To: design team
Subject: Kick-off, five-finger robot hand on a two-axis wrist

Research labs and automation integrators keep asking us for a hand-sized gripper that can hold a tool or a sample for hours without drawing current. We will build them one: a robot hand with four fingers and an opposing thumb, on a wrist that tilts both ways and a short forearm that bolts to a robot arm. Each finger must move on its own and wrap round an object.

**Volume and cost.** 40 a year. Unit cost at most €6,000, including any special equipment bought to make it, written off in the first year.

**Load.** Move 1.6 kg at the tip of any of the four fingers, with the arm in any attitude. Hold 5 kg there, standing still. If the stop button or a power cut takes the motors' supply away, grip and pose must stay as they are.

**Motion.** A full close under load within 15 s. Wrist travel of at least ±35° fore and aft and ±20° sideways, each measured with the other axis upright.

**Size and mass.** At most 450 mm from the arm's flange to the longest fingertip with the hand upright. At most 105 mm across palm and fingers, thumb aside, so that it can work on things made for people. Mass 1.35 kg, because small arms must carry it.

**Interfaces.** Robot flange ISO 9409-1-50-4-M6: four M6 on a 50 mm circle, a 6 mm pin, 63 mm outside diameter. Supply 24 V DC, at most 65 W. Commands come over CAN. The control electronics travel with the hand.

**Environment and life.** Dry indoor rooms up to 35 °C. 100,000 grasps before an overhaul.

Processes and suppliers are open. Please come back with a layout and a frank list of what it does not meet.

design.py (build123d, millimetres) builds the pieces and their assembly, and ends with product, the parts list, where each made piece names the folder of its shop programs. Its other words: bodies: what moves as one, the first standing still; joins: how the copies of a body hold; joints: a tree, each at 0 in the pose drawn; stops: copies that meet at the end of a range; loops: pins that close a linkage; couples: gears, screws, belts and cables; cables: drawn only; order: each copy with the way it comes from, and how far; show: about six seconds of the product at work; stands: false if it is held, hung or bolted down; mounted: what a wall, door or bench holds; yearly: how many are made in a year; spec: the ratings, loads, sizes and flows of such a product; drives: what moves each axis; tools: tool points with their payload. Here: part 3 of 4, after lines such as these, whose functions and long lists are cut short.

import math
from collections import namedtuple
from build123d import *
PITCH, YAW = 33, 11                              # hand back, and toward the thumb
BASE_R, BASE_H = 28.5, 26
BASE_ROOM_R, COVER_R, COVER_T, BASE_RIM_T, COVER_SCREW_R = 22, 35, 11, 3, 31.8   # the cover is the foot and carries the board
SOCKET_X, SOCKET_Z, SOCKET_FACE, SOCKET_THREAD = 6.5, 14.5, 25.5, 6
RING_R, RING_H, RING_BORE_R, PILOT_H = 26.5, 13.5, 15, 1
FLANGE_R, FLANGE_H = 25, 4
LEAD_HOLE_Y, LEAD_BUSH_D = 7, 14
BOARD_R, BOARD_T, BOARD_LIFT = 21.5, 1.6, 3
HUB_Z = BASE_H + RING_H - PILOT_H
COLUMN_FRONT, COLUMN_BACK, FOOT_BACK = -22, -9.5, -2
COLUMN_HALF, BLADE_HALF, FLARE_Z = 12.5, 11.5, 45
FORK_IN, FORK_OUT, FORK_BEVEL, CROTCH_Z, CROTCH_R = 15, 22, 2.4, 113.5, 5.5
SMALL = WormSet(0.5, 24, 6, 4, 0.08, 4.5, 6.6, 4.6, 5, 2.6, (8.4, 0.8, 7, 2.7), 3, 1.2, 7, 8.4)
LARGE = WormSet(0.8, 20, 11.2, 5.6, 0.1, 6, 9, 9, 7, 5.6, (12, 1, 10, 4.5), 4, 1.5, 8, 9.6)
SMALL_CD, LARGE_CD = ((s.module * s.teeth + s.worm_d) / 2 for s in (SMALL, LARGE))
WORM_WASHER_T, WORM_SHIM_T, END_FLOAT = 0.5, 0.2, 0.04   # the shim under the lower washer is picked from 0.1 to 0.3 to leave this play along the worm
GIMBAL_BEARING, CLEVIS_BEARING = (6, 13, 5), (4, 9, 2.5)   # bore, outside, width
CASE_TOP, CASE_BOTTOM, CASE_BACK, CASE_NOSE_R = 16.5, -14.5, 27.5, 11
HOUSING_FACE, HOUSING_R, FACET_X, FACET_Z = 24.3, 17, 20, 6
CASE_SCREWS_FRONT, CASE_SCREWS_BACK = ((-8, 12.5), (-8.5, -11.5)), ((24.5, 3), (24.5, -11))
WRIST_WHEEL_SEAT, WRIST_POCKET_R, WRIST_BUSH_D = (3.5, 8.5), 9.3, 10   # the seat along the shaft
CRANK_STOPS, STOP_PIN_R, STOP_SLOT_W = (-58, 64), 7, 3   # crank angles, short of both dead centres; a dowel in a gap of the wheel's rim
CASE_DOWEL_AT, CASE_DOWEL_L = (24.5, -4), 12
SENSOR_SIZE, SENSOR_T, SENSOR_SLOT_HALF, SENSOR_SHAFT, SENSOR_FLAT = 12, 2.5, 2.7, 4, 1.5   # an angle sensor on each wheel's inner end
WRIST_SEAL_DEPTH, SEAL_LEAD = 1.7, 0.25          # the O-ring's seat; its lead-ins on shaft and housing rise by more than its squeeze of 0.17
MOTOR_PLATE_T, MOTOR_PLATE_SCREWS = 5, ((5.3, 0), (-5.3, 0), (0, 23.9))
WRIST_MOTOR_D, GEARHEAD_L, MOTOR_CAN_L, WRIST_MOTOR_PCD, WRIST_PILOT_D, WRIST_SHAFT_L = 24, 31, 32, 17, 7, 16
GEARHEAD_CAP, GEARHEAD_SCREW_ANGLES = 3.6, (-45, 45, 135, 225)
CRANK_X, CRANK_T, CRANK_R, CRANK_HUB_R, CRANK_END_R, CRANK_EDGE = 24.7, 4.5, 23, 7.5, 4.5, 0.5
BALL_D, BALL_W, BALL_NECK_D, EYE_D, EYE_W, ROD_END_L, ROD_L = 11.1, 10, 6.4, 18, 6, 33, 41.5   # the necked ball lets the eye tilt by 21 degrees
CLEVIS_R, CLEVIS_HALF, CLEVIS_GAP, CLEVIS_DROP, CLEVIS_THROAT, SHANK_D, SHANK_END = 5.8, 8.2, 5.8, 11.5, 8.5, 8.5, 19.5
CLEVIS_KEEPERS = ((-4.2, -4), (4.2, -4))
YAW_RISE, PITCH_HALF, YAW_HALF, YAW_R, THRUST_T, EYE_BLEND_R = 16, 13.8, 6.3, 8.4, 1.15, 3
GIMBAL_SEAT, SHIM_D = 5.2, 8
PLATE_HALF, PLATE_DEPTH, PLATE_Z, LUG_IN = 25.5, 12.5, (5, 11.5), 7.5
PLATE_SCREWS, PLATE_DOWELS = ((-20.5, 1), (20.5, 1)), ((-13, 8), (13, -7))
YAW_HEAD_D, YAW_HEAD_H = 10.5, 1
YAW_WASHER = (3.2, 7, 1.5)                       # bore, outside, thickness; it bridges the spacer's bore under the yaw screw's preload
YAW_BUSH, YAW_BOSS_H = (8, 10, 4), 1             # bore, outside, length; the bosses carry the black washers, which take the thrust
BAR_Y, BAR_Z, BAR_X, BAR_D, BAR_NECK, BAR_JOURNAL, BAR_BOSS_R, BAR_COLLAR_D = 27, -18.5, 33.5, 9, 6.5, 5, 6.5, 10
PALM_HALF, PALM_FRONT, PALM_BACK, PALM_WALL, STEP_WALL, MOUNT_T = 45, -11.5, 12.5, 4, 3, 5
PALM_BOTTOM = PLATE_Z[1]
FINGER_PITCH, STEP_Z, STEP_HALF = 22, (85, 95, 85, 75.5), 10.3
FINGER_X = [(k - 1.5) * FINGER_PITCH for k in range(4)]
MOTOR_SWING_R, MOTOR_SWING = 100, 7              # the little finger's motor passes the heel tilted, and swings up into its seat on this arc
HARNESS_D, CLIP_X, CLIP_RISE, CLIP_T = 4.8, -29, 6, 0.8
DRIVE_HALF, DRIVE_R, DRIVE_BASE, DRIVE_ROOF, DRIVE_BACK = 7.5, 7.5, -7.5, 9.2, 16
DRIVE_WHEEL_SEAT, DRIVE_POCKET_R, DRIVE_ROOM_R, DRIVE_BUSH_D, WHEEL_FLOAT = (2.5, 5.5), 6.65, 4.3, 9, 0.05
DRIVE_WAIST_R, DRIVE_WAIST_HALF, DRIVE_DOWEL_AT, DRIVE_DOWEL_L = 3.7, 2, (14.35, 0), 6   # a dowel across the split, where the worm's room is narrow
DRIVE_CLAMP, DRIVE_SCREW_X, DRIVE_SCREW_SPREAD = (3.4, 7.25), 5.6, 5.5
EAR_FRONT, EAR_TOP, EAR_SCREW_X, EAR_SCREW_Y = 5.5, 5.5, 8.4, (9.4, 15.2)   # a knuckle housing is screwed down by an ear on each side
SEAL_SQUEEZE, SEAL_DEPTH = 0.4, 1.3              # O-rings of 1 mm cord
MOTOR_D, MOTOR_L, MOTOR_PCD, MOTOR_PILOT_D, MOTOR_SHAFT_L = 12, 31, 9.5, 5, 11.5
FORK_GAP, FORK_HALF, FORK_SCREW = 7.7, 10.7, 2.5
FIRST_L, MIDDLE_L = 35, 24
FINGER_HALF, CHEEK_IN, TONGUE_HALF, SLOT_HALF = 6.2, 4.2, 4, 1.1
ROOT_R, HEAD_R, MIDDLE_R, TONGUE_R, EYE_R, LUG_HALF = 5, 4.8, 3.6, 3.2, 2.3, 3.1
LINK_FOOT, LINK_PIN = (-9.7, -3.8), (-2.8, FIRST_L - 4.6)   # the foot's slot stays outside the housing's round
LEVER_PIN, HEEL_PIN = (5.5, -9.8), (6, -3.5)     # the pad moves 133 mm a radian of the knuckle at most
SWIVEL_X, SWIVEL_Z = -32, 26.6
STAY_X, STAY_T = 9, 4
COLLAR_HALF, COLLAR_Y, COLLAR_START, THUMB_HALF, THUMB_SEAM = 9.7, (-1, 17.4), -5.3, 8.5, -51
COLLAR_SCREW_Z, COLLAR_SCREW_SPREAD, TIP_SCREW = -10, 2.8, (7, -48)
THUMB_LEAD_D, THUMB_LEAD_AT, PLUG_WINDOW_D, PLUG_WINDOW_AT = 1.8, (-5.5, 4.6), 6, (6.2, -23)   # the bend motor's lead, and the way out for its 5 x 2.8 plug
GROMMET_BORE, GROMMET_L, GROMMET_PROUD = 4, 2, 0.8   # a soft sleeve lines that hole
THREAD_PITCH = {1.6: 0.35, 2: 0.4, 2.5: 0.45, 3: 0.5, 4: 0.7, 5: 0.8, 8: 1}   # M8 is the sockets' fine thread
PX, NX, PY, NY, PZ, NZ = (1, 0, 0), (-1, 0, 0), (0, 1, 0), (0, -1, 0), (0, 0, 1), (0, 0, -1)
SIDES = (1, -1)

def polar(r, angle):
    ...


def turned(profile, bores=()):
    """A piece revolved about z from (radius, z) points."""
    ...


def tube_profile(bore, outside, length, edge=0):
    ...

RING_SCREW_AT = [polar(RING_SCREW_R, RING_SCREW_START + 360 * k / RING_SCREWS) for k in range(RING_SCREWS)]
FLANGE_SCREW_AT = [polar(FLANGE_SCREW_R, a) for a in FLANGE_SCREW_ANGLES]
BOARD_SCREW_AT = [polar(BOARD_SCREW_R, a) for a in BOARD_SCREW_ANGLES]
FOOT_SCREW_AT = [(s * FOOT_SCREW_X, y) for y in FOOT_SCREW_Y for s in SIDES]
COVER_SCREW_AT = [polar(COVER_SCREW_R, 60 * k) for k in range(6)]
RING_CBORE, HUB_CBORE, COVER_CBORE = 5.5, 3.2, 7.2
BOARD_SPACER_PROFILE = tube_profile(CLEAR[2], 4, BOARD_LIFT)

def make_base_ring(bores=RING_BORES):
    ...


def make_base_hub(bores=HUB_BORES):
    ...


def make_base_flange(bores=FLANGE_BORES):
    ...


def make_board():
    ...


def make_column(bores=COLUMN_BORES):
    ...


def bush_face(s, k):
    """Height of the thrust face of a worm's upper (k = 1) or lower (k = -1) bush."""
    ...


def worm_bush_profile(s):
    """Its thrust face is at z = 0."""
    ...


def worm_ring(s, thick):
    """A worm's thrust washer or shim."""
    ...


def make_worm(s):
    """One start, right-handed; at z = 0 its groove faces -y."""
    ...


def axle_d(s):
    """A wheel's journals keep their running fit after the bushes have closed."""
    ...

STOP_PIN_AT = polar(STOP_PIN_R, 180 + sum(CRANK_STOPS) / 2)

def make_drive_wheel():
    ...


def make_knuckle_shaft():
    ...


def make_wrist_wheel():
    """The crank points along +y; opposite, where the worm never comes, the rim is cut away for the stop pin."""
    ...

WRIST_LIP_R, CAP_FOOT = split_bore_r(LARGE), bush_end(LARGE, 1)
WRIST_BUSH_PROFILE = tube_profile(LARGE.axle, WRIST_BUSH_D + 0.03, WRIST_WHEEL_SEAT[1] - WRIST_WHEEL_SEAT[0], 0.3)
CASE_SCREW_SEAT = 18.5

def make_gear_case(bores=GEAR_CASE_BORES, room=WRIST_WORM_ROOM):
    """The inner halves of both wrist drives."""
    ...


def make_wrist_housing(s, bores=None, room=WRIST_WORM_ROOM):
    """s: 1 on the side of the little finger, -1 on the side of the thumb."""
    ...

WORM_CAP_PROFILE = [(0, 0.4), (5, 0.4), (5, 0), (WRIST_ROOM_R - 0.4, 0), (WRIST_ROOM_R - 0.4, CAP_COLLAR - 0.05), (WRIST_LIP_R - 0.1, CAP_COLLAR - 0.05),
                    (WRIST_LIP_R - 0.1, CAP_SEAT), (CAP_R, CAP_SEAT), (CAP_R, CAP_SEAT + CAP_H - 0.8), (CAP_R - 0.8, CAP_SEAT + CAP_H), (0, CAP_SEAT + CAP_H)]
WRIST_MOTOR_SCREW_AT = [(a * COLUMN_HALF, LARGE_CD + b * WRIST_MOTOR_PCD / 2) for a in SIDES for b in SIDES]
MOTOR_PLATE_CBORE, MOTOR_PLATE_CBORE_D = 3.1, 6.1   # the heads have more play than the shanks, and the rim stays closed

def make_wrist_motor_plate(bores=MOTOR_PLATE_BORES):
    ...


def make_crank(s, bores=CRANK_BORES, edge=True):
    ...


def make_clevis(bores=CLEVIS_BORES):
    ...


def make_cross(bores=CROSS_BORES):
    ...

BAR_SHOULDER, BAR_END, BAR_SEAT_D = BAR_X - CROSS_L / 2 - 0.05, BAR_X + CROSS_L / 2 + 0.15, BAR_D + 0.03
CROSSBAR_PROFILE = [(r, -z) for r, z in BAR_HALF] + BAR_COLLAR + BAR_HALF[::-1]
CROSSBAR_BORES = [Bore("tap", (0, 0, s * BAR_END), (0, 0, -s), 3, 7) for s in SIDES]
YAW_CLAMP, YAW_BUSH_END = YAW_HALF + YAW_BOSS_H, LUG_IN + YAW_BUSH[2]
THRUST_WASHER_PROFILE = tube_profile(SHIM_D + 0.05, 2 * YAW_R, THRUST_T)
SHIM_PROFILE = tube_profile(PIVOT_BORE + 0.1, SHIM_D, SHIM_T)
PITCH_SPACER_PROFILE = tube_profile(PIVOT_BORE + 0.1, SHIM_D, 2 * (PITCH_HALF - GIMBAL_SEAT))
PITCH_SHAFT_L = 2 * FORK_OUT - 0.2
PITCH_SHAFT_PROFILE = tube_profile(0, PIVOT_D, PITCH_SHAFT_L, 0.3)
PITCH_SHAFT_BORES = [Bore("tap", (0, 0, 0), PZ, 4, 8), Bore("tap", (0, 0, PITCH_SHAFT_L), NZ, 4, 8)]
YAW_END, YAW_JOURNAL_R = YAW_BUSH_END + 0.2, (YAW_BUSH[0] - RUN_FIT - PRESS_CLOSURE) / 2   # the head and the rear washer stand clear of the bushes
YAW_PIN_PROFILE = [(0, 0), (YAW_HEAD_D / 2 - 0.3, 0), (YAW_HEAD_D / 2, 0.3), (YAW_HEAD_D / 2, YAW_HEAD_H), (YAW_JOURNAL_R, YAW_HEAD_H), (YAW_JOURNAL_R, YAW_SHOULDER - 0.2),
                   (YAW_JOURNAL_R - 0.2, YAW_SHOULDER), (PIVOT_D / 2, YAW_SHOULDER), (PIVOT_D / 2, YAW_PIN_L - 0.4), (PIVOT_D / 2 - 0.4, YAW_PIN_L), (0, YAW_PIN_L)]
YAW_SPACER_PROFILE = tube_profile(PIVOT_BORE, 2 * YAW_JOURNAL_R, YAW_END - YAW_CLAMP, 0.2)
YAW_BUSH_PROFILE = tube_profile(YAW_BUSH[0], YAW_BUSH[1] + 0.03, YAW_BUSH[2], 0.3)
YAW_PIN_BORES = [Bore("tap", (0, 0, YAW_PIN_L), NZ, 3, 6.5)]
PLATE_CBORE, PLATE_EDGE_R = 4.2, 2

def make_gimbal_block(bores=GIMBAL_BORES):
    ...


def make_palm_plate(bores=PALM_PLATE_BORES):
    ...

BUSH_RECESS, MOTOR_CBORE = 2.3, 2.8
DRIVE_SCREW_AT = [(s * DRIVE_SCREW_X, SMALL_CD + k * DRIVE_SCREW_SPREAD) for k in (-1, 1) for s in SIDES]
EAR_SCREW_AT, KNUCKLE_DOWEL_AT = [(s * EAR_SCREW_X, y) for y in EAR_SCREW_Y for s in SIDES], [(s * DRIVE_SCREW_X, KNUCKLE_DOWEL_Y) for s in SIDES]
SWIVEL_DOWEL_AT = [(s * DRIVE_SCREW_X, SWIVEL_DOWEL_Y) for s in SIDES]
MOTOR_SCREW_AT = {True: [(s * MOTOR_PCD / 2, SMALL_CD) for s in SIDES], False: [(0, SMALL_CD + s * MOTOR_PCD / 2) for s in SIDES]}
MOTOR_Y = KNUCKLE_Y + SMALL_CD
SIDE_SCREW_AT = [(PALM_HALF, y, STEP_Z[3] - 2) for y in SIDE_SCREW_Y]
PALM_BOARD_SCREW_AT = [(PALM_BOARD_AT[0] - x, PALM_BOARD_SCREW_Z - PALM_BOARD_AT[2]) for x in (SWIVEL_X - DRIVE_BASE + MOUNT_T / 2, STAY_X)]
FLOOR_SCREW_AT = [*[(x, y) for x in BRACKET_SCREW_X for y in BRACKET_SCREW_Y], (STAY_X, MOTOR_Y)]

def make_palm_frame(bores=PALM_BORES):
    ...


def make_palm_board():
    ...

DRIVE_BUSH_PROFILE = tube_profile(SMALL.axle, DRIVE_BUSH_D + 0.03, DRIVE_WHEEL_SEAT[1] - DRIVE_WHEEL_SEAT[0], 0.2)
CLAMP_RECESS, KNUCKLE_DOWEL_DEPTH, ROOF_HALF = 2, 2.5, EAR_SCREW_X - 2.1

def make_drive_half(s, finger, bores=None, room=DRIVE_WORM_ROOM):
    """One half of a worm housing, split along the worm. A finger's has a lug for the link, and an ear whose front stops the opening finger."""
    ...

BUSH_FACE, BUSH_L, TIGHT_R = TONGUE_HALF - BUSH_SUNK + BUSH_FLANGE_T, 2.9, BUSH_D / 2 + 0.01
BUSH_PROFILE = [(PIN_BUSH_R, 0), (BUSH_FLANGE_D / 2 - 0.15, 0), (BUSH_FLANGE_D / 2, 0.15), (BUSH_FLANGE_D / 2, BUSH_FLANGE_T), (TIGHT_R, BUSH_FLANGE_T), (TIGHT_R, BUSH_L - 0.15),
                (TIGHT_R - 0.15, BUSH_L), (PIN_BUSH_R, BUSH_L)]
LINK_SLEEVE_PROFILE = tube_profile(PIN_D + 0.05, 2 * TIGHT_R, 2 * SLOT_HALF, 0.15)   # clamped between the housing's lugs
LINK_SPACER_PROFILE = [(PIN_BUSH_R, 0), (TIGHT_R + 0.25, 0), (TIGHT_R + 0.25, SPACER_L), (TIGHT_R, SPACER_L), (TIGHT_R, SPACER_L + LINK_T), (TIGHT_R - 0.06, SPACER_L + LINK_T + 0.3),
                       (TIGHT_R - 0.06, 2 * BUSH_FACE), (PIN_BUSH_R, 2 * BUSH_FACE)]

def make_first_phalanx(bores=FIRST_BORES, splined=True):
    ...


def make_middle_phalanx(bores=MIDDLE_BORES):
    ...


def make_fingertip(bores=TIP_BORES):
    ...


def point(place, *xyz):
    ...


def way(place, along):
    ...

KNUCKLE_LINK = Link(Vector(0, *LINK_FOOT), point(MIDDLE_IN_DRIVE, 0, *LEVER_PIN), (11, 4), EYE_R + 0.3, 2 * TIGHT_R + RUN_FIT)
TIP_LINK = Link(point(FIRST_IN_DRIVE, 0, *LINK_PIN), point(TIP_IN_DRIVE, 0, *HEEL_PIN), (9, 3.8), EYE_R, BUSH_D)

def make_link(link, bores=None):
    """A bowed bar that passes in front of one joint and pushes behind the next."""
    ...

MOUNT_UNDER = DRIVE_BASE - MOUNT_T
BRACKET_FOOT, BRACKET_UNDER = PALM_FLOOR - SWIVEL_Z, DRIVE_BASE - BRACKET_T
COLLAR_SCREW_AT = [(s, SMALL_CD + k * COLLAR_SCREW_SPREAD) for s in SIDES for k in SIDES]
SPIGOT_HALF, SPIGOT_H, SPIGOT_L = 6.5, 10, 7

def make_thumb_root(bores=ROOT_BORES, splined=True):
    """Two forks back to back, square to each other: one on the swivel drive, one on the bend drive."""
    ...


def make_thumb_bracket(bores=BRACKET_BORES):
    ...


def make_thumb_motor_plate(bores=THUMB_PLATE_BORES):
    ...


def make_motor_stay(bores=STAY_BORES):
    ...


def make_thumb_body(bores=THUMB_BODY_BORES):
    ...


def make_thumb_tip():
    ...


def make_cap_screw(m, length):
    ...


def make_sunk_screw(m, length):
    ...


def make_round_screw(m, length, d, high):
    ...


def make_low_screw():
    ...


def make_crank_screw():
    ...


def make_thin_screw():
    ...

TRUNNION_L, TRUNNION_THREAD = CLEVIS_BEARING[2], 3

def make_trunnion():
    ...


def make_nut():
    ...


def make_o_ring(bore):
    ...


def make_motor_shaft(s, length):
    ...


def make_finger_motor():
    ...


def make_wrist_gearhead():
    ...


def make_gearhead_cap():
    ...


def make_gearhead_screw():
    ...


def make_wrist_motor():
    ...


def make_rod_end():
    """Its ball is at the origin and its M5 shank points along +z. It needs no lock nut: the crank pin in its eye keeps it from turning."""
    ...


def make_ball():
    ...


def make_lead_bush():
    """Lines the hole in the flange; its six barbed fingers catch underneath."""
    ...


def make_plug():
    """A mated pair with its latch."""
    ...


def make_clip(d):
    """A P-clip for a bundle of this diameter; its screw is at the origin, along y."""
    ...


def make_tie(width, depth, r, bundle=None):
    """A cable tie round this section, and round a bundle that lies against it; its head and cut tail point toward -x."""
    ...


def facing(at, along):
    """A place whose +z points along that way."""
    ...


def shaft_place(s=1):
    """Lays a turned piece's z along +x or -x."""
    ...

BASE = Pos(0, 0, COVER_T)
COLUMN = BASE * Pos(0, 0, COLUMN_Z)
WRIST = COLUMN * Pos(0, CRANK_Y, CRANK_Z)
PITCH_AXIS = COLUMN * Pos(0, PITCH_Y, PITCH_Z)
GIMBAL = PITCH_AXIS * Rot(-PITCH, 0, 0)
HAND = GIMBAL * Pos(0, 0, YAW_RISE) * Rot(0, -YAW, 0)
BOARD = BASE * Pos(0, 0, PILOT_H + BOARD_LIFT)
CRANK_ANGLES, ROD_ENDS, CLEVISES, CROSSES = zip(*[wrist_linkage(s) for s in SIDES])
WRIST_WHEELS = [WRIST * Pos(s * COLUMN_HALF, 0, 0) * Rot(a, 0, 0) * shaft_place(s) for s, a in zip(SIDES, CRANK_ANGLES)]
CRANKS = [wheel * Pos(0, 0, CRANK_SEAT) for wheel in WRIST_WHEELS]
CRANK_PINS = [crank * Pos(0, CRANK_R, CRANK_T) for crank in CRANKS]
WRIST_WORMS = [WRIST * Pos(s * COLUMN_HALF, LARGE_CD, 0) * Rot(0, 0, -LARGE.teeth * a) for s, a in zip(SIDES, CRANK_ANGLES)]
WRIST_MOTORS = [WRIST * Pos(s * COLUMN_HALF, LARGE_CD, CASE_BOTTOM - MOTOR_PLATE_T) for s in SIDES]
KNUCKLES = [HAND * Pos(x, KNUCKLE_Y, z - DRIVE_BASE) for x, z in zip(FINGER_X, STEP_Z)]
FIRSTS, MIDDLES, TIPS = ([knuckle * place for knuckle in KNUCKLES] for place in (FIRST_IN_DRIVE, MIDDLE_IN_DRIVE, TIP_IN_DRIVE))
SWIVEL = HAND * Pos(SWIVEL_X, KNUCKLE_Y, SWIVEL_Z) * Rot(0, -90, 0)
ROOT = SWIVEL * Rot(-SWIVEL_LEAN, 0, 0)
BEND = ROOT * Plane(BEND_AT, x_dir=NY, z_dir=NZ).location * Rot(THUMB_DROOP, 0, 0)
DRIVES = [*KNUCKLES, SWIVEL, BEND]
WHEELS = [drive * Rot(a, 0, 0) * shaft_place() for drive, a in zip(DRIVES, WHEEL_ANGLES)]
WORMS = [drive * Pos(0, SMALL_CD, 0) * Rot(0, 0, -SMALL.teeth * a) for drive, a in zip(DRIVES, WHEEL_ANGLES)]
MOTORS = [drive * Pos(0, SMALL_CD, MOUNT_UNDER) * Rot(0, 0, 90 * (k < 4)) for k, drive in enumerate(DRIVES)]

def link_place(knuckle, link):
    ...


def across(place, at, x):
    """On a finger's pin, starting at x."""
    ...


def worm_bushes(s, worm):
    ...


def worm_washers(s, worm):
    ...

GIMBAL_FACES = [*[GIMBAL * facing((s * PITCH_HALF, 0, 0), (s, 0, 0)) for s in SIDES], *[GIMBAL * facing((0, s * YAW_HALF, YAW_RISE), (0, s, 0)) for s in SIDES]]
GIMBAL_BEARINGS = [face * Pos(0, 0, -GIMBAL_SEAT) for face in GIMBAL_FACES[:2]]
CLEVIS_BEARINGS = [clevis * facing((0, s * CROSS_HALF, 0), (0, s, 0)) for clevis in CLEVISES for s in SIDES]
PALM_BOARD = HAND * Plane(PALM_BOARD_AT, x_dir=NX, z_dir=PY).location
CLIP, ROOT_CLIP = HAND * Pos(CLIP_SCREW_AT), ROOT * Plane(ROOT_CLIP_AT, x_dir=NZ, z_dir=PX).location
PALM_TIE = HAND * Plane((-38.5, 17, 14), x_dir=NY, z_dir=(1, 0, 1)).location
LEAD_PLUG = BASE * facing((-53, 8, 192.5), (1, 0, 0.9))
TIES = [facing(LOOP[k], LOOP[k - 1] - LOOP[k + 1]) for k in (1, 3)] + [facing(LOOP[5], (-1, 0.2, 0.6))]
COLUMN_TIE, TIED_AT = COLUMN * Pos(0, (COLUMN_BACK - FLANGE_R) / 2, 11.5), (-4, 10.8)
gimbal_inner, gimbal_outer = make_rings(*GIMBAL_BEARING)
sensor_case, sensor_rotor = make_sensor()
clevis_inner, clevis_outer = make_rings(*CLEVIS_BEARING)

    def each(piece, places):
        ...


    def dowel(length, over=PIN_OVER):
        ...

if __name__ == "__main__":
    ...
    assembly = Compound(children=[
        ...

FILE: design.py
        *each(make_cap_screw(2.5, 8), [BASE * Pos(*p, BASE_RIM_T) for p in COVER_SCREW_AT]),  # Cover screw
        *each(turned(BOARD_SPACER_PROFILE), [BASE * Pos(*p, PILOT_H) for p in BOARD_SCREW_AT]),  # Board spacer
        BOARD * make_board(),  # Control board-1
        *each(make_cap_screw(2, 8), [BOARD * Pos(*p, BOARD_T) for p in BOARD_SCREW_AT]),  # Board screw
        BASE * Pos(0, 0, BASE_H) * make_base_ring(),  # Base ring-1
        *each(make_cap_screw(2, 12), [BASE * Pos(*p, BASE_H + RING_H - RING_CBORE) for p in RING_SCREW_AT]),  # Ring screw
        BASE * Pos(0, 0, HUB_Z) * make_base_hub(),  # Base hub-1
        COLUMN * make_base_flange(),  # Base flange-1
        COLUMN * Pos(0, LEAD_HOLE_Y, FLANGE_H) * make_lead_bush(),  # Cable bush-1
        *each(make_cap_screw(3, 16), [COLUMN * Pos(*p, FLANGE_H) for p in FLANGE_SCREW_AT]),  # Flange screw
        COLUMN * make_column(),  # Column-1
        *each(make_cap_screw(3, 12), [BASE * facing((*p, HUB_Z + HUB_CBORE), NZ) for p in FOOT_SCREW_AT[:2]]),  # Column screw
        *each(make_cap_screw(3, 8), [BASE * facing((*p, HUB_Z + HUB_CBORE), NZ) for p in FOOT_SCREW_AT[2:]]),  # Foot screw
        WRIST * make_gear_case(),  # Gear case-1
        WRIST * make_wrist_housing(1),  # Right wrist housing-1
        WRIST * make_wrist_housing(-1),  # Left wrist housing-1
        *each(make_cap_screw(2.5, 10), [WRIST * facing((s * CASE_SCREW_SEAT, *p), (s, 0, 0)) for s in SIDES for p in CASE_SCREWS_FRONT + CASE_SCREWS_BACK]),  # Housing screw
        *each(make_worm(LARGE), WRIST_WORMS),  # Wrist worm
        *each(make_wrist_wheel(), WRIST_WHEELS),  # Wrist wheel
        *each(turned(worm_bush_profile(LARGE)), [p for worm in WRIST_WORMS for p in worm_bushes(LARGE, worm)]),  # Wrist worm bush
        *each(worm_ring(LARGE, WORM_WASHER_T), [p for worm in WRIST_WORMS for p in worm_washers(LARGE, worm)]),  # Wrist worm washer
        *each(worm_ring(LARGE, WORM_SHIM_T), [worm * Pos(0, 0, bush_face(LARGE, -1)) for worm in WRIST_WORMS]),  # Wrist worm shim
        *each(turned(WRIST_BUSH_PROFILE), [wheel * facing((0, 0, k * WRIST_WHEEL_SEAT[0]), (0, 0, k)) for wheel in WRIST_WHEELS for k in SIDES]),  # Wrist bush
        *each(dowel(CASE_DOWEL_L, over=0.01), [across(WRIST, p, s * COLUMN_HALF - CASE_DOWEL_L / 2) for s in SIDES for p in (STOP_PIN_AT, CASE_DOWEL_AT)]),  # Case dowel
        *each(sensor_case, [WRIST * Pos(s * SENSOR_SLOT_HALF, 0, 0) * shaft_place(s) for s in SIDES]),  # Angle sensor
        *each(sensor_rotor, [wheel * Pos(0, 0, SENSOR_SLOT_HALF - COLUMN_HALF) for wheel in WRIST_WHEELS]),  # Angle sensor rotor
        *each(make_o_ring(axle_d(LARGE)), [wheel * Pos(0, 0, HOUSING_FACE - COLUMN_HALF - WRIST_SEAL_DEPTH + 0.5) for wheel in WRIST_WHEELS]),  # Wrist seal
        *each(turned(WORM_CAP_PROFILE), [worm * Pos(0, 0, CAP_FOOT) for worm in WRIST_WORMS]),  # Worm cap
        WRIST * Pos(0, 0, CASE_BOTTOM) * make_wrist_motor_plate(),  # Wrist motor plate-1
        *each(make_cap_screw(3, 10), [WRIST * facing((*p, CASE_BOTTOM - MOTOR_PLATE_T), NZ) for p in MOTOR_PLATE_SCREWS]),  # Motor plate screw
        *each(make_wrist_gearhead(), WRIST_MOTORS),  # Wrist gearhead
        *each(make_gearhead_cap(), WRIST_MOTORS),  # Gearhead cap
        *each(make_wrist_motor(), WRIST_MOTORS),  # Wrist motor
        *each(make_gearhead_screw(), [m * facing((*polar(WRIST_MOTOR_D / 2 - 0.8, a), 4.5 - GEARHEAD_L), (*polar(1, a), 0)) for m in WRIST_MOTORS for a in GEARHEAD_SCREW_ANGLES]),  # Gearhead screw
        *each(make_motor_shaft(LARGE, WRIST_SHAFT_L), [worm * Pos(0, 0, CASE_BOTTOM - MOTOR_PLATE_T) for worm in WRIST_WORMS]),  # Wrist motor shaft
        *each(make_cap_screw(3, 6), [WRIST * Pos(*p, CASE_BOTTOM - MOTOR_PLATE_CBORE) for p in WRIST_MOTOR_SCREW_AT]),  # Wrist motor screw
        CRANKS[0] * make_crank(1),  # Right crank-1
        CRANKS[1] * make_crank(-1),  # Left crank-1
        *each(make_crank_screw(), [crank * Pos(0, 0, CRANK_T) for crank in CRANKS]),  # Crank screw
        *each(make_ball(), [pin * Pos(0, 0, BALL_W / 2) for pin in CRANK_PINS]),  # Rod end ball
        *each(make_low_screw(), [pin * Pos(0, 0, BALL_W) for pin in CRANK_PINS]),  # Crank pin
        *each(make_rod_end(), ROD_ENDS),  # Rod end
        *each(make_clevis(), CLEVISES),  # Clevis
        *each(clevis_inner, CLEVIS_BEARINGS),  # Clevis bearing inner ring
        *each(clevis_outer, CLEVIS_BEARINGS),  # Clevis bearing outer ring
        *each(make_trunnion(), [seat * Pos(0, 0, CLEVIS_BEARING[2]) for seat in CLEVIS_BEARINGS]),  # Trunnion screw
        *each(make_cap_screw(1.6, 2.5), [c * facing((x, s * CLEVIS_HALF, z), (0, s, 0)) for c in CLEVISES for s in SIDES for x, z in CLEVIS_KEEPERS]),  # Keeper screw
        *each(make_cross(), CROSSES),  # Cross
        HAND * Pos(0, BAR_Y, BAR_Z) * shaft_place() * turned(CROSSBAR_PROFILE, CROSSBAR_BORES),  # Crossbar-1
        *each(make_round_screw(3, 6, 5.7, 1.65), [HAND * facing((s * BAR_END, BAR_Y, BAR_Z), (s, 0, 0)) for s in SIDES]),  # Crossbar screw
        GIMBAL * make_gimbal_block(),  # Gimbal block-1
        GIMBAL * facing((GIMBAL_SEAT - PITCH_HALF, 0, 0), PX) * turned(PITCH_SPACER_PROFILE),  # Pitch spacer-1
        GIMBAL * facing((0, YAW_CLAMP, YAW_RISE), PY) * turned(YAW_SPACER_PROFILE),  # Yaw spacer-1
        *each(gimbal_inner, GIMBAL_BEARINGS),  # Wrist bearing inner ring
        *each(gimbal_outer, GIMBAL_BEARINGS),  # Wrist bearing outer ring
        *each(turned(SHIM_PROFILE), [seat * Pos(0, 0, GIMBAL_BEARING[2]) for seat in GIMBAL_BEARINGS]),  # Bearing shim
        *each(turned(THRUST_WASHER_PROFILE), GIMBAL_FACES),  # Thrust washer
        PITCH_AXIS * shaft_place() * Pos(0, 0, -PITCH_SHAFT_L / 2) * turned(PITCH_SHAFT_PROFILE, PITCH_SHAFT_BORES),  # Pitch shaft-1
        *each(turned(tube_profile(4.3, 12, 1)), [PITCH_AXIS * facing((s * FORK_OUT, 0, 0), (s, 0, 0)) for s in SIDES]),  # Pitch washer
        *each(make_cap_screw(4, 8), [PITCH_AXIS * facing((s * (FORK_OUT + 1), 0, 0), (s, 0, 0)) for s in SIDES]),  # Pitch screw
        GIMBAL * facing((0, -YAW_END - YAW_HEAD_H, YAW_RISE), PY) * turned(YAW_PIN_PROFILE, YAW_PIN_BORES),  # Yaw pin-1
        GIMBAL * facing((0, YAW_END, YAW_RISE), PY) * turned(tube_profile(*YAW_WASHER)),  # Yaw washer-1
        GIMBAL * facing((0, YAW_END + YAW_WASHER[2], YAW_RISE), PY) * make_cap_screw(3, 6),  # Yaw screw-1
        HAND * make_palm_plate(),  # Palm plate-1
        *each(turned(YAW_BUSH_PROFILE), [HAND * facing((0, s * LUG_IN, 0), (0, s, 0)) for s in SIDES]),  # Yaw bush
        *each(dowel(6, over=0.01), [HAND * Pos(*p, PALM_BOTTOM - 3) for p in PLATE_DOWELS]),  # Plate dowel
        *each(make_cap_screw(2.5, 6), [HAND * facing((*p, PLATE_Z[0] + PLATE_CBORE), NZ) for p in PLATE_SCREWS]),  # Plate screw
        HAND * make_palm_frame(),  # Palm frame-1
        *each(make_round_screw(2, 3, 4, 1.6), [HAND * facing(p, PX) for p in SIDE_SCREW_AT]),  # Side screw
        *each(make_sunk_screw(2, 8), [HAND * facing((*p, PALM_BOTTOM + 0.05), NZ) for p in FLOOR_SCREW_AT]),  # Floor screw
        *each(make_finger_motor(), MOTORS),  # Finger gearmotor
        *each(make_motor_shaft(SMALL, MOTOR_SHAFT_L), [worm * Pos(0, 0, MOUNT_UNDER) for worm in WORMS]),  # Finger motor shaft
        *each(make_cap_screw(1.6, 4), [d * Pos(*p, DRIVE_BASE - MOTOR_CBORE) for k, d in enumerate(DRIVES) for p in MOTOR_SCREW_AT[k < 4]]),  # Finger motor screw
        *each(make_drive_half(1, True), KNUCKLES),  # Right knuckle housing
        *each(make_drive_half(-1, True), KNUCKLES),  # Left knuckle housing
        *each(make_drive_half(1, False), DRIVES[4:]),  # Right thumb housing
        *each(make_drive_half(-1, False), DRIVES[4:]),  # Left thumb housing
        *each(make_cap_screw(1.6, 10), [d * facing((DRIVE_HALF - CLAMP_RECESS, *DRIVE_CLAMP), PX) for d in DRIVES]),  # Clamp screw
        *each(dowel(DRIVE_DOWEL_L, over=0.01), [across(d, DRIVE_DOWEL_AT, -DRIVE_DOWEL_L / 2) for d in DRIVES]),  # Drive dowel
        *each(make_cap_screw(2, 16), [k * Pos(*p, EAR_TOP) for k in KNUCKLES for p in EAR_SCREW_AT]),  # Ear screw
        *each(dowel(8, over=0.01), [k * facing((*p, DRIVE_BASE + KNUCKLE_DOWEL_DEPTH), NZ) for k in KNUCKLES for p in KNUCKLE_DOWEL_AT]),  # Knuckle dowel
        *each(dowel(8, over=0.01), [SWIVEL * facing((*p, DRIVE_BASE + KNUCKLE_DOWEL_DEPTH), NZ) for p in SWIVEL_DOWEL_AT]),  # Swivel dowel
        *each(make_cap_screw(1.6, 8), [DRIVES[4] * facing((*p, BRACKET_UNDER), NZ) for p in DRIVE_SCREW_AT]),  # Swivel screw
        *each(make_thin_screw(), [DRIVES[5] * facing((*p, MOUNT_UNDER), NZ) for p in DRIVE_SCREW_AT]),  # Drive screw
        *each(make_worm(SMALL), WORMS),  # Finger worm
        *each(make_drive_wheel(), WHEELS),  # Finger wheel
        *each(turned(worm_bush_profile(SMALL)), [p for worm in WORMS for p in worm_bushes(SMALL, worm)]),  # Finger worm bush
        *each(worm_ring(SMALL, WORM_WASHER_T), [p for worm in WORMS for p in worm_washers(SMALL, worm)]),  # Finger worm washer
        *each(worm_ring(SMALL, WORM_SHIM_T), [worm * Pos(0, 0, bush_face(SMALL, -1)) for worm in WORMS]),  # Finger worm shim
        *each(turned(DRIVE_BUSH_PROFILE), [d * facing((s * DRIVE_WHEEL_SEAT[0], 0, 0), (s, 0, 0)) for d in DRIVES for s in SIDES]),  # Drive bush
        *each(make_o_ring(axle_d(SMALL)), [wheel * Pos(0, 0, s * (DRIVE_HALF - SEAL_DEPTH + 0.5)) for wheel in WHEELS for s in SIDES]),  # Drive seal
        *each(make_knuckle_shaft(), WHEELS),  # Knuckle shaft
        *each(make_sunk_screw(FORK_SCREW, 6), [wheel * facing((0, 0, s * (FORK_HALF - 0.05)), (0, 0, s)) for wheel in WHEELS for s in SIDES]),  # Fork screw
        *each(make_first_phalanx(), FIRSTS),  # First phalanx
        *each(make_middle_phalanx(), MIDDLES),  # Middle phalanx
        *each(make_fingertip(), TIPS),  # Fingertip
        *each(make_link(KNUCKLE_LINK), [link_place(k, KNUCKLE_LINK) for k in KNUCKLES]),  # Knuckle link
        *each(make_link(TIP_LINK), [link_place(k, TIP_LINK) for k in KNUCKLES]),  # Tip link
        *each(turned(BUSH_PROFILE), [joint * facing((s * BUSH_FACE, 0, 0), (-s, 0, 0)) for pair in zip(MIDDLES, TIPS) for joint in pair for s in SIDES]),  # Finger bush
        *each(turned(LINK_SLEEVE_PROFILE), [across(k, LINK_FOOT, -SLOT_HALF) for k in KNUCKLES]),  # Link sleeve
        *each(dowel(12), [p for f, m in zip(FIRSTS, MIDDLES) for p in (across(f, (0, FIRST_L), -6), across(f, LINK_PIN, -6), across(m, (0, MIDDLE_L), -6))]),  # Joint pin
        *each(dowel(8), [p for m, t in zip(MIDDLES, TIPS) for p in (across(m, LEVER_PIN, -4), across(t, HEEL_PIN, -4))]),  # Link pin
        *each(turned(LINK_SPACER_PROFILE), [across(f, LINK_PIN, -BUSH_FACE) for f in FIRSTS]),  # Link spacer
        *each(make_round_screw(2, 8, 4, 1.6), [across(k, LINK_FOOT, LUG_HALF) for k in KNUCKLES]),  # Link screw
        *each(make_nut(), [across(k, LINK_FOOT, -LUG_HALF - 1.6) for k in KNUCKLES]),  # Link nut
        SWIVEL * make_thumb_bracket(),  # Thumb bracket-1
        SWIVEL * Pos(0, SMALL_CD, SWIVEL_X - STAY_X) * make_motor_stay(),  # Motor stay-1
        ROOT * make_thumb_root(),  # Thumb root-1
        BEND * make_thumb_motor_plate(),  # Thumb motor plate-1
        BEND * make_thumb_body(),  # Thumb body-1
        BEND * facing((-THUMB_HALF - GROMMET_PROUD, *PLUG_WINDOW_AT), PX) * turned(tube_profile(GROMMET_BORE, PLUG_WINDOW_D - 0.04, GROMMET_L)),  # Thumb grommet-1
        BEND * make_thumb_tip(),  # Thumb tip-1
        BEND * facing((SPIGOT_HALF, *TIP_SCREW), PX) * turned([(1, -3), (1.5, -3), (1.5, 0), (1, 0)]),  # Tip insert-1
        *each(make_sunk_screw(2, 6), [*[BEND * facing((s * (COLLAR_HALF - 0.05), y, COLLAR_SCREW_Z), (s, 0, 0)) for s, y in COLLAR_SCREW_AT],
                                      BEND * facing((THUMB_HALF - 0.05, *TIP_SCREW), PX)]),  # Thumb screw
        PALM_BOARD * make_palm_board(),  # Palm board-1
        *each(make_cap_screw(2, 5), [PALM_BOARD * Pos(*p, BOARD_T) for p in PALM_BOARD_SCREW_AT]),  # Palm board screw
        CLIP * make_clip(HARNESS_D),  # Harness clip-1
        CLIP * facing((0, CLIP_T, 0), PY) * make_cap_screw(2, 4),  # Clip screw-1
        ROOT_CLIP * make_clip(THUMB_LEAD_D + 0.2),  # Thumb lead clip-1
        ROOT_CLIP * facing((0, CLIP_T, 0), PY) * make_cap_screw(2, 3),  # Thumb clip screw-1
        LEAD_PLUG * make_plug(),  # Lead plug-1
        *each(make_tie(5, 5, 2.4), [*TIES, PALM_TIE]),  # Harness tie
        COLUMN_TIE * make_tie(2 * BLADE_HALF, FLANGE_R + COLUMN_BACK, 0.05, TIED_AT),  # Column tie-1
    ])


# ================================================================ product
FINGERS = ("index", "middle", "ring", "little")
ARMS = ("right", "left")
DRIVE_NAMES = (*FINGERS, "swivel", "bend")
DRIVE_JOINTS = (*[f"{f} knuckle" for f in FINGERS], "thumb swivel", "thumb bend")
DRIVE_CARRIERS = ("palm",) * 5 + ("thumb",)
WHEEL_BODIES = (*[f"{f} first phalanx" for f in FINGERS], "thumb root", "thumb root")


def of(name, k=0, per=1):
    """The copies of a piece that belong to the k-th drive, finger or rod."""
    return [f"{name}-{k * per + i + 1}" for i in range(per)]


def one(name, k=0):
    return of(name, k)[0]


def halves(k):
    return [one(f"{side} {'knuckle' if k < 4 else 'thumb'} housing", k % 4) for side in ("Right", "Left")]


def made(name, material, finish):
    return {name: {"folder": name.lower().replace(" ", "_"), "material": material, "finish": finish}}


def bought(name, what, finish=None, **more):
    return {name: {"bought": what, **({"finish": finish} if finish else {}), **more}}


def thread(male, d, start, end):
    return {"male": male, "d": d, "pitch": THREAD_PITCH[d], "from": start, "to": end}


def face_threads(pcd, m, depth):
    return [thread(False, m, [0, s * pcd / 2, 0], [0, s * pcd / 2, -depth]) for s in SIDES]


AL, HARD_AL, LINK_STEEL, STAINLESS, BRONZE = "aluminium 6061-T6", "aluminium 7075-T6", "wear steel 450 HB", "stainless steel 303", "phosphor bronze"
WORM_STEEL, GEAR_STEEL, NICKEL_SILVER = "case-hardening steel 16MnCr5", "alloy steel 42CrMo4", "nickel silver"   # each worm is 10 HRC harder than its wheel
BRIGHT, BLACK, DARK_STEEL = "aluminium", "#2b2b2d anodised aluminium", "blackened steel"
# At rated torque it runs at a quarter of its stall torque and loses 1.8 W: 35 to 55 K in free air, and less as it is screwed to aluminium
FINGER_MOTOR = "12 mm brushless gear motor 12 V 3.1 W in, 625:1, 40 rpm free, 0.4 N m at 30 rpm, 0.55 peak, with encoder, RS-485 driver and thermal cut-out"
WRIST_MOTOR = "24GP-2430 brushless gear motor 24 V 8 W, 40 rpm, 0.6 N m, with driver and speed output"
ROD_END = "high-misalignment rod end, M5 male, 5 bore, ball 10 wide"
SENSOR = "hollow-shaft potentiometer 10k, 12 x 12 x 2.5, 4 mm D-bore, 330 degrees"

pieces = {
    **{k: v for name in ("Base housing", "Base cover", "Base flange", "Board spacer", "Column", "Gear case", "Right wrist housing", "Left wrist housing", "Worm cap", "Wrist motor plate", "Clevis",
                         "Gimbal block", "Palm plate", "Right knuckle housing", "Left knuckle housing", "Right thumb housing", "Left thumb housing", "Thumb bracket", "Motor stay",
                         "Thumb motor plate") for k, v in made(name, AL, BRIGHT).items()},
    **{k: v for name in ("Base ring", "Base hub", "Palm frame", "Thumb body") for k, v in made(name, AL, BLACK).items()},
    **{k: v for name in ("First phalanx", "Middle phalanx", "Fingertip", "Thumb root") for k, v in made(name, HARD_AL, BLACK).items()},
    **made("Wrist worm", WORM_STEEL, "steel"), **made("Finger worm", WORM_STEEL, "steel"), **made("Wrist wheel", GEAR_STEEL, DARK_STEEL), **made("Finger wheel", GEAR_STEEL, DARK_STEEL),
    **made("Knuckle shaft", GEAR_STEEL, "steel"),
    **{k: v for name in ("Crossbar", "Pitch shaft", "Yaw pin", "Pitch spacer", "Yaw spacer", "Bearing shim") for k, v in made(name, STAINLESS, "stainless steel").items()},

    **made("Right crank", HARD_AL, BRIGHT), **made("Left crank", HARD_AL, BRIGHT), **made("Link spacer", NICKEL_SILVER, "nickel"), **made("Cross", NICKEL_SILVER, "nickel"),
    **made("Knuckle link", LINK_STEEL, DARK_STEEL), **made("Tip link", LINK_STEEL, DARK_STEEL),
    **{k: v for name in ("Yaw bush", "Finger bush", "Link sleeve", "Drive bush", "Wrist bush", "Finger worm bush", "Wrist worm bush") for k, v in made(name, BRONZE, "bronze").items()},
    **made("Thrust washer", "acetal (POM)", "black plastic"),
    **made("Thumb tip", "PA12", "#2b2b2d plastic"),
    **made("Control board", "FR4", "green plastic"), **made("Palm board", "FR4", "green plastic"),
    **bought("Finger gearmotor", FINGER_MOTOR, "stainless steel", grams=21, threads=face_threads(MOTOR_PCD, 1.6, 3)),
    **bought("Finger motor shaft", FINGER_MOTOR, "steel", grams=1),
    **bought("Wrist gearhead", WRIST_MOTOR, DARK_STEEL, grams=52), **bought("Gearhead cap", WRIST_MOTOR, "zinc steel", grams=12, threads=face_threads(WRIST_MOTOR_PCD, 3, 5)),
    **bought("Wrist motor", WRIST_MOTOR, "zinc steel", grams=45), **bought("Wrist motor shaft", WRIST_MOTOR, "steel", grams=2),
    **bought("Gearhead screw", WRIST_MOTOR, "zinc steel", grams=0.04),
    **bought("Rod end", ROD_END, "zinc steel", grams=10, threads=[thread(True, 5, [0, 0, 15], [0, 0, ROD_END_L])]), **bought("Rod end ball", ROD_END, "chrome", grams=3),
    **bought("Angle sensor", SENSOR, "black plastic", grams=0.4), **bought("Angle sensor rotor", SENSOR, "white plastic", grams=0.1),
    **{k: v for ring in ("inner", "outer") for name, what in (("Wrist", "BEARING 686"), ("Clevis", "ball bearing 618/4 4x9x2.5"))
       for k, v in bought(f"{name} bearing {ring} ring", what, "steel").items()},
    **{k: v for kind, s in (("Finger", SMALL), ("Wrist", LARGE))
       for name, what, thick in (("washer", "PTFE-lined steel thrust washer", WORM_WASHER_T), ("shim", "stainless shim ring", WORM_SHIM_T))
       for k, v in bought(f"{kind} worm {name}", f"{what} {s.journal + 0.1:g}x{s.bush[2]}x{thick}", "steel", material="stainless steel 304").items()},
    **bought("Wrist seal", "ORING 8x1"), **bought("Drive seal", "ORING 7x1"),
    **{k: v for name, size in (("Cover screw", "M2.5x8"), ("Board screw", "M2x8"), ("Ring screw", "M2x12"), ("Flange screw", "M3x16"), ("Column screw", "M3x12"), ("Foot screw", "M3x8"), ("Housing screw", "M2.5x10"),
                               ("Motor plate screw", "M3x10"), ("Wrist motor screw", "M3x6"), ("Ear screw", "M2x16"), ("Keeper screw", "M1.6x2.5"), ("Pitch screw", "M4x8"),
                               ("Yaw screw", "M3x6"), ("Plate screw", "M2.5x6"), ("Finger motor screw", "M1.6x4"), ("Clamp screw", "M1.6x10"), ("Palm board screw", "M2x5"),
                               ("Clip screw", "M2x4"), ("Thumb clip screw", "M2x3"), ("Swivel screw", "M1.6x8"))
       for k, v in bought(name, f"ISO4762 {size}", DARK_STEEL).items()},
    **bought("Floor screw", "ISO10642 M2x8", DARK_STEEL), **bought("Fork screw", "ISO10642 M2.5x6", DARK_STEEL), **bought("Thumb screw", "ISO10642 M2x6", DARK_STEEL),
    **bought("Crossbar screw", "ISO7380 M3x6", "stainless steel"), **bought("Side screw", "ISO7045 M2x3", "stainless steel"), **bought("Link screw", "ISO7045 M2x8", "stainless steel"),
    **bought("Link nut", "ISO4032 M2", "stainless steel"), **bought("Pitch washer", "washer DIN 9021 M4", "steel"), **bought("Tip insert", "INSERT M2x3"),
    **bought("Yaw washer", "thick steel washer {}x{}x{}, 200 HV".format(*YAW_WASHER), "steel"),
    **bought("Crank pin", "low-head socket screw M5x14", "stainless steel", threads=[thread(True, 5, [0, 0, -9], [0, 0, -14])]),
    **bought("Crank screw", "low-head socket screw DIN 7984 M3x6", DARK_STEEL, threads=[thread(True, 3, [0, 0, 0], [0, 0, -6])]),
    **bought("Drive screw", "ultra-low-head screw M1.6x7", DARK_STEEL, threads=[thread(True, 1.6, [0, 0, 0], [0, 0, -7])]),
    **bought("Trunnion screw", "shoulder screw 4x2.5, M3x3", DARK_STEEL, threads=[thread(True, 3, [0, 0, -TRUNNION_L], [0, 0, -TRUNNION_L - TRUNNION_THREAD])]),
    **{k: v for name, length in (("Joint pin", 12), ("Link pin", 8))
       for k, v in bought(name, f"oversize dowel pin 2.02x{length}, hardened", "stainless steel", material="stainless steel 420").items()},
    **bought("Plate dowel", "ISO2338 2x6"), **bought("Drive dowel", "ISO2338 2x6"), **bought("Knuckle dowel", "ISO2338 2x8"), **bought("Swivel dowel", "ISO2338 2x8"), **bought("Case dowel", "ISO2338 2x12"),
    **{k: v for name, poles in (("Supply socket", 4), ("Bus socket", 3))
       for k, v in bought(name, f"M8 panel socket, {poles} poles, 30 V 4 A", "nickel", grams=4, threads=[thread(True, 8, [0, 0, 0], [0, 0, -SOCKET_THREAD])]).items()},
    **bought("Cable bush", "snap-in cable bush for a 14 mm hole", "black plastic", material="PA6", grams=0.3, flexible=True),
    **bought("Thumb grommet", f"silicone cable sleeve {GROMMET_BORE}x{PLUG_WINDOW_D}x{GROMMET_L}", "black rubber", material="silicone", grams=0.04),
    **bought("Harness clip", "P-clip 4.8 mm", "white plastic", material="PA6", grams=0.1), **bought("Thumb lead clip", "P-clip 2 mm", "black plastic", material="PA6", grams=0.05),
    **bought("Lead plug", "keyed wire-to-wire plug pair, 2 poles, 3 A", "white plastic", material="PA6", grams=0.3),
    **bought("Harness tie", "cable tie 2.5 mm", "white plastic", material="PA6", grams=0.1), **bought("Column tie", "cable tie 2.5 x 100 mm", "white plastic", material="PA6", grams=0.2),
}

OUTER = "Wrist bearing outer ring"
bodies = {
    "forearm": ["Base housing-1"],
    "gimbal": ["Gimbal block-1", *of(OUTER, 0, 2), "Yaw pin-1", "Yaw spacer-1", "Yaw washer-1", "Yaw screw-1", *of("Thrust washer", 0, 4)],   # the washers float between their faces
    "palm": ["Palm plate-1", "Palm frame-1", "Crossbar-1", *of("Yaw bush", 0, 2), "Thumb bracket-1", "Motor stay-1",
             "Palm board-1", *of("Palm board screw", 0, 2), "Harness clip-1", "Clip screw-1", one("Harness tie", len(TIES)), "Lead plug-1",
             *of("Crossbar screw", 0, 2), *of("Plate dowel", 0, 2), *of("Plate screw", 0, 2), *of("Side screw", 0, 2), *of("Floor screw", 0, len(FLOOR_SCREW_AT)),
             *of("Ear screw", 0, 16), *of("Knuckle dowel", 0, 8), *of("Swivel screw", 0, 4), *of("Swivel dowel", 0, 2)],
    "thumb root": ["Thumb root-1", "Thumb lead clip-1", "Thumb clip screw-1"],
    "thumb": ["Thumb motor plate-1", "Thumb body-1", "Thumb grommet-1", "Thumb tip-1", "Tip insert-1", *of("Thumb screw", 0, 5), *of("Drive screw", 0, 4)],
}
joints, stops, loops, couples, joins, drives = [], [], [], [], [], []


def hinge(name, on, moves, place, axis=PX, **more):
    joints.append({"name": name, "type": "hinge", "on": on, "moves": moves, "at": list(place.position), "axis": list(way(place, axis)), **more})


# Each range holds with the other axis upright. The controller keeps each crank between -55 and 62 degrees, just inside its stop pin, each rod end
# clear of its crank, and each clevis clear of the worm's cap and housing: that leaves no yaw at 40 degrees forward, 14 at 20 forward, 25 upright,
# 21 at 5 back, 19 at 10 back, 17 at 20 back, 14 at 33 back and 8 at 41 back
hinge("pitch", "forearm", "gimbal", GIMBAL, NX, range=[-40 - PITCH, 41 - PITCH], after={"yaw": -YAW})
hinge("yaw", "gimbal", "palm", HAND, NY, range=[-25 - YAW, 25 - YAW], after={"pitch": -PITCH})
for k, (arm, joint, other) in enumerate(zip(ARMS, ("pitch", "yaw"), ("yaw", "pitch"))):
    housing = f"{arm.title()} wrist housing-1"
    bodies[f"{arm} crank"] = [f"{arm.title()} crank-1", *[one(n, k) for n in ("Wrist wheel", "Angle sensor rotor", "Crank screw", "Rod end ball", "Crank pin")]]
    bodies[f"{arm} worm"] = [one("Wrist worm", k), one("Wrist motor shaft", k)]
    bodies[f"{arm} cross"] = [one("Cross", k), *of("Trunnion screw", k, 2), *of("Clevis bearing inner ring", k, 2)]
    bodies[f"{arm} rod"] = [one("Clevis", k), one("Rod end", k), *of("Keeper screw", k, 4), *of("Clevis bearing outer ring", k, 2)]
    joins += [[f"{arm.title()} crank-1", one("Wrist wheel", k), "press"], [one("Angle sensor", k), "Gear case-1", "glue"],
              *[[bush, seat, "press"] for bush, seat in zip(of("Wrist bush", k, 2), (housing, "Gear case-1"))],
              *[[pin, "Gear case-1", "press"] for pin in of("Case dowel", k, 2)]]
    stops += [{"joint": f"{arm} crank", "at": end - CRANK_ANGLES[k], "between": [one("Wrist wheel", k), of("Case dowel", k, 2)[0]]} for end in CRANK_STOPS]
    hinge(f"{arm} crank", "forearm", f"{arm} crank", WRIST * Pos(SIDES[k] * COLUMN_HALF, 0, 0))
    hinge(f"{arm} worm", "forearm", f"{arm} worm", WRIST_WORMS[k], PZ)
    hinge(f"{arm} cross", "palm", f"{arm} cross", CROSSES[k])
    hinge(f"{arm} rod", f"{arm} cross", f"{arm} rod", CROSSES[k], PY)
    loops.append({"between": [f"{arm} rod", f"{arm} crank"], "type": "ball", "at": list(ROD_ENDS[k].position), "axis": list(PX)})
    couples.append({"follows": f"{arm} worm", "drive": f"{arm} crank", "ratio": -LARGE.teeth, "between": [one("Wrist worm", k), one("Wrist wheel", k)]})
    # With a friction of 0.12 on the flanks, 0.6 N m x 20 x 24% gives 2.9 N m at each crank and 6.4 at the hand; the controller reads each motor's shunt and holds that to 6.
    drives.append({"joint": joint, "by": [one("Gearhead cap", k), one("Wrist motor shaft", k)], "rated": 4.5, "peak": 6, "speed": (10, 8)[k], "with": other})

hinge("thumb swivel", "palm", "thumb root", SWIVEL, range=[0, 100])
hinge("thumb bend", "thumb root", "thumb", BEND, NX, range=[0, 60])
for k, f in enumerate(FINGERS):
    bushes, pins, short_pins = of("Finger bush", k, 4), of("Joint pin", k, 3), of("Link pin", k, 2)
    first, middle, tip = one("First phalanx", k), one("Middle phalanx", k), one("Fingertip", k)
    bodies["palm"] += [one("Link sleeve", k), one("Link screw", k), one("Link nut", k)]
    bodies[f"{f} knuckle link"] = of("Knuckle link", k)
    for body, piece, held in (("first phalanx", first, pins[:2]), ("middle phalanx", middle, [*bushes[:2], pins[2], short_pins[0]]), ("tip", tip, [*bushes[2:], short_pins[1]]),
                              ("tip link", one("Tip link", k), of("Link spacer", k))):
        bodies[f"{f} {body}"] = [piece, *held]
        joins += [[copy, piece, "press"] for copy in held]
    joins += [[pin, half, "press"] for pin, half in zip(of("Knuckle dowel", k, 2), halves(k))]
    hinge(f"{f} knuckle", "palm", f"{f} first phalanx", KNUCKLES[k], range=[0, 90])
    stops.append({"joint": f"{f} knuckle", "at": 0, "between": [first, halves(k)[0]]})
    hinge(f"{f} middle joint", f"{f} first phalanx", f"{f} middle phalanx", MIDDLES[k])
    hinge(f"{f} tip joint", f"{f} middle phalanx", f"{f} tip", TIPS[k])
    for link, name, on, pulls in ((KNUCKLE_LINK, f"{f} knuckle link", "palm", f"{f} middle phalanx"), (TIP_LINK, f"{f} tip link", f"{f} first phalanx", f"{f} tip")):
        hinge(name, on, name, KNUCKLES[k] * Pos(link.start))
        loops.append({"between": [name, pulls], "at": list(point(KNUCKLES[k], *link.end)), "axis": list(way(HAND, PX))})

for k, (name, joint, carrier, turns) in enumerate(zip(DRIVE_NAMES, DRIVE_JOINTS, DRIVE_CARRIERS, WHEEL_BODIES)):
    bodies[carrier] += [*halves(k), one("Finger gearmotor", k), one("Clamp screw", k), one("Drive dowel", k), one("Finger worm shim", k),
                        *[copy for n in ("Finger motor screw", "Finger worm bush", "Finger worm washer", "Drive bush", "Drive seal") for copy in of(n, k, 2)]]
    bodies[turns] += [one("Finger wheel", k), one("Knuckle shaft", k), *of("Fork screw", k, 2)]
    bodies[f"{name} worm"] = [one("Finger worm", k), one("Finger motor shaft", k)]
    joins += [*[[bush, half, "press"] for bush, half in zip(of("Drive bush", k, 2), halves(k))], [one("Drive dowel", k), halves(k)[1], "press"]]
    hinge(f"{name} worm", carrier, f"{name} worm", WORMS[k], PZ)
    couples.append({"follows": f"{name} worm", "drive": joint, "ratio": -SMALL.teeth, "between": [one("Finger worm", k), one("Finger wheel", k)]})
    # 0.4 N m (0.55 peak) x 24 x 25%, with a friction of 0.12 on the flanks, 0.1 in the bushes and 0.05 on the washers; backing off a 5 kg hold takes 0.4.
    # The speed is the free one, 40 rpm / 24; at rated torque it is 7.5 degrees a second
    drives.append({"joint": joint, "by": [one("Finger gearmotor", k), one("Finger motor shaft", k)], "rated": 2.4, "peak": 3, "speed": 10})

joins += [["Crossbar-1", "Palm plate-1", "press"], ["Tip insert-1", "Thumb tip-1", "press"], ["Cable bush-1", "Base flange-1", "snap"], ["Column tie-1", "Column-1", "tie"],
          ["Thumb grommet-1", "Thumb body-1", "glue"], *[[pin, half, "press"] for pin, half in zip(of("Swivel dowel", 0, 2), halves(4))], *[[copy, "Palm plate-1", "press"] for copy in of("Plate dowel", 0, 2) + of("Yaw bush", 0, 2)], *[[ring, "Gimbal block-1", "press"] for ring in of(OUTER, 0, 2)]]


# ---------------------------------------------------------------- order of assembly
# Gears, bushes and pins get MoS2 grease, the drives' split faces a film of sealant, and every screw in metal removable threadlocker
# The swivel drive's housing is screwed down on dry faces, with screws of class 12.9 at 0.2 N m
def put(copies, place=None, along=None, travel=40):
    copies = [copies] if isinstance(copies, str) else list(copies)
    return {"put": copies, "from": list(way(place, along)), "travel": travel} if along else {"put": copies}


def put_by(copies, place, *moves):
    return {"put": list(copies), "path": [list(way(place, m)) for m in moves]}


def group(name, *steps):
    return {"group": name, "steps": list(steps)}


def rings(kind, k):
    return [one(f"{kind} bearing inner ring", k), one(f"{kind} bearing outer ring", k)]


def gears(kind, k, place):
    """A worm with its washers, shim and bushes, meshed with its wheel."""
    washers, bushes = of(f"{kind} worm washer", k, 2), of(f"{kind} worm bush", k, 2)
    return [put(one(f"{kind} worm", k)), *[put(copy, place, PZ) for copy in (washers[0], bushes[0])],
            *[put(copy, place, NZ) for copy in (washers[1], one(f"{kind} worm shim", k), bushes[1])], put(one(f"{kind} wheel", k), place, NY)]


def wrist_groups(k):
    arm = ARMS[k]
    return [group(f"{arm} gears", *gears("Wrist", k, WRIST)),
            group(f"{arm} housing", put(f"{arm.title()} wrist housing-1"), put(of("Wrist bush", k, 2)[0], WRIST_WHEELS[k], NZ))]


def wrist_steps(k):
    """One drive goes into the gear case, all from its own side."""
    arm = ARMS[k]
    return [put(copies, WRIST_WHEELS[k], PZ) for copies in (of("Wrist bush", k, 2)[1], of("Case dowel", k, 2), f"@{arm} gears", one("Worm cap", k), f"@{arm} housing",
                                                            of("Housing screw", k, 4)[2:], one("Wrist seal", k), f"{arm.title()} crank-1", one("Crank screw", k))]


def drive_groups(k):
    name, drive = DRIVE_NAMES[k], DRIVES[k]
    return [group(f"{name} gears", *gears("Finger", k, drive)),
            *[group(f"{name} {side} half", put(halves(k)[i]), put(of("Drive bush", k, 2)[i], drive, (-SIDES[i], 0, 0)),
                    *([put(of("Knuckle dowel", k, 2)[i], drive, NZ)] if k < len(FINGERS) else []),
                    *([put(of("Swivel dowel", 0, 2)[i], drive, NZ)] if k == 4 else [])) for i, side in enumerate(ARMS)]]


def drive_steps(k):
    name, drive, seals = DRIVE_NAMES[k], DRIVES[k], of("Drive seal", k, 2)
    return [put(f"@{name} left half"), put(one("Drive dowel", k), drive, PX), put(f"@{name} gears", drive, PX), put(f"@{name} right half", drive, PX), put(one("Clamp screw", k), drive, PX),
            put(seals[0], drive, PX), put(seals[1], drive, NX)]


def fork_steps(k):
    return [put(one("Knuckle shaft", k), DRIVES[k], PX), *[put(screw, DRIVES[k], (s, 0, 0)) for screw, s in zip(of("Fork screw", k, 2), SIDES)]]


def motor(k):
    return [one("Finger gearmotor", k), one("Finger motor shaft", k)]


PAST_THE_HEEL = {"at": list(point(HAND, FINGER_X[3] - MOTOR_SWING_R, MOTOR_Y, STEP_Z[3] - MOUNT_T)), "axis": list(way(HAND, PY)), "angle": MOTOR_SWING}
order = [part for k in range(len(DRIVES)) for part in drive_groups(k)]
for k, f in enumerate(FINGERS):
    bushes, pins, short_pins = of("Finger bush", k, 4), of("Joint pin", k, 3), of("Link pin", k, 2)
    order += [group(f"{f} tip", put(one("Fingertip", k)), put(bushes[2], HAND, PX), put(bushes[3], HAND, NX), put(one("Tip link", k), TIPS[k], NZ, 50), put(short_pins[1], HAND, PX)),
              group(f"{f} upper finger", put(one("Middle phalanx", k)), put(bushes[0], HAND, PX), put(bushes[1], HAND, NX), put(one("Knuckle link", k), MIDDLES[k], NZ, 50),
                    put(short_pins[0], HAND, PX), put(one("Link sleeve", k), HAND, PX), put(f"@{f} tip", MIDDLES[k], PZ, 60), put(pins[2], HAND, PX), put(one("Link spacer", k), HAND, NX)),
              group(f"{f} finger", *drive_steps(k), put(one("First phalanx", k), FIRSTS[k], PZ), *fork_steps(k), put(f"@{f} upper finger", FIRSTS[k], NY, 50), put(pins[:2], HAND, PX),
                    put(one("Link screw", k), HAND, PX), put(one("Link nut", k), HAND, NX))]
order += [
    group("bend motor", put("Thumb motor plate-1"), put(motor(5), BEND, NZ), put(of("Finger motor screw", 5, 2), BEND, PZ)),
    group("bend drive", *drive_steps(5), put("@bend motor", BEND, NZ), put(of("Drive screw", 0, 4), BEND, NZ, 50)),
    group("swivel motor", put("Thumb bracket-1"), put(motor(4), SWIVEL, NZ), put(of("Finger motor screw", 4, 2), SWIVEL, PZ)),
    group("thumb tip", put("Thumb tip-1"), put("Tip insert-1", BEND, PX)),
    group("thumb", *drive_steps(4), put("Thumb root-1", ROOT, PZ), *fork_steps(4), put("@swivel motor", SWIVEL, NZ), put(of("Swivel screw", 0, 4), SWIVEL, NZ, 50),
          put("Motor stay-1", SWIVEL, NZ), put("@bend drive", ROOT, PZ), *fork_steps(5), put("Thumb body-1", BEND, NZ, 60), put("Thumb grommet-1", BEND, NX), put("@thumb tip", BEND, NZ),
          put([*of("Thumb screw", 0, 2), "Thumb screw-5"], BEND, PX), put(of("Thumb screw", 1, 2), BEND, NX), put("Thumb lead clip-1", ROOT, PY), put("Thumb clip screw-1", ROOT, PY)),
    group("palm plate", put("Palm plate-1"), put_by(["Yaw bush-1"], HAND, (0, -YAW_BUSH[2] - 1, 0), (0, 0, -40)), put("Yaw bush-2", HAND, NY),   # the rear bush is pressed through the front lug
          put(of("Plate dowel", 0, 2), HAND, PZ), put("Crossbar-1", HAND, PX, 80)),
    group("hand", put("Palm frame-1"), *[put_by(motor(k), HAND, (0, 0, -MOTOR_SHAFT_L - 0.5), (0, 40, 0)) for k in range(3)], {**put(motor(3), HAND, PY), "turn": PAST_THE_HEEL},
          put(of("Finger motor screw", 0, 8), HAND, PZ), *[put(f"@{f} finger", HAND, PZ, 130) for f in FINGERS], put(of("Ear screw", 0, 16), HAND, PZ, 130),
          put(of("Side screw", 0, 2), HAND, PX), put("@thumb", HAND, NY, 60), put(of("Floor screw", 0, len(FLOOR_SCREW_AT)), HAND, NZ), put("@palm plate", HAND, NZ), put(of("Plate screw", 0, 2), HAND, NZ),
          put("Palm board-1", HAND, PY), put(of("Palm board screw", 0, 2), HAND, PY), put("Harness clip-1", HAND, PY), put("Clip screw-1", HAND, PY)),
    *wrist_groups(0), *wrist_groups(1),
    group("wrist motors", put("Wrist motor plate-1"),
          *[put([one("Wrist gearhead", k), one("Gearhead cap", k), one("Wrist motor", k), one("Wrist motor shaft", k), *of("Gearhead screw", k, 4)], BASE, NZ) for k in range(2)],
          put(of("Wrist motor screw", 0, 4), BASE, PZ)),
    group("gearbox", put("Gear case-1"), *[put([one("Angle sensor", k), one("Angle sensor rotor", k)], BASE, NZ) for k in range(2)], *wrist_steps(0), *wrist_steps(1),
          put("@wrist motors", BASE, NZ), put(of("Motor plate screw", 0, len(MOTOR_PLATE_SCREWS)), BASE, NZ, 90)),
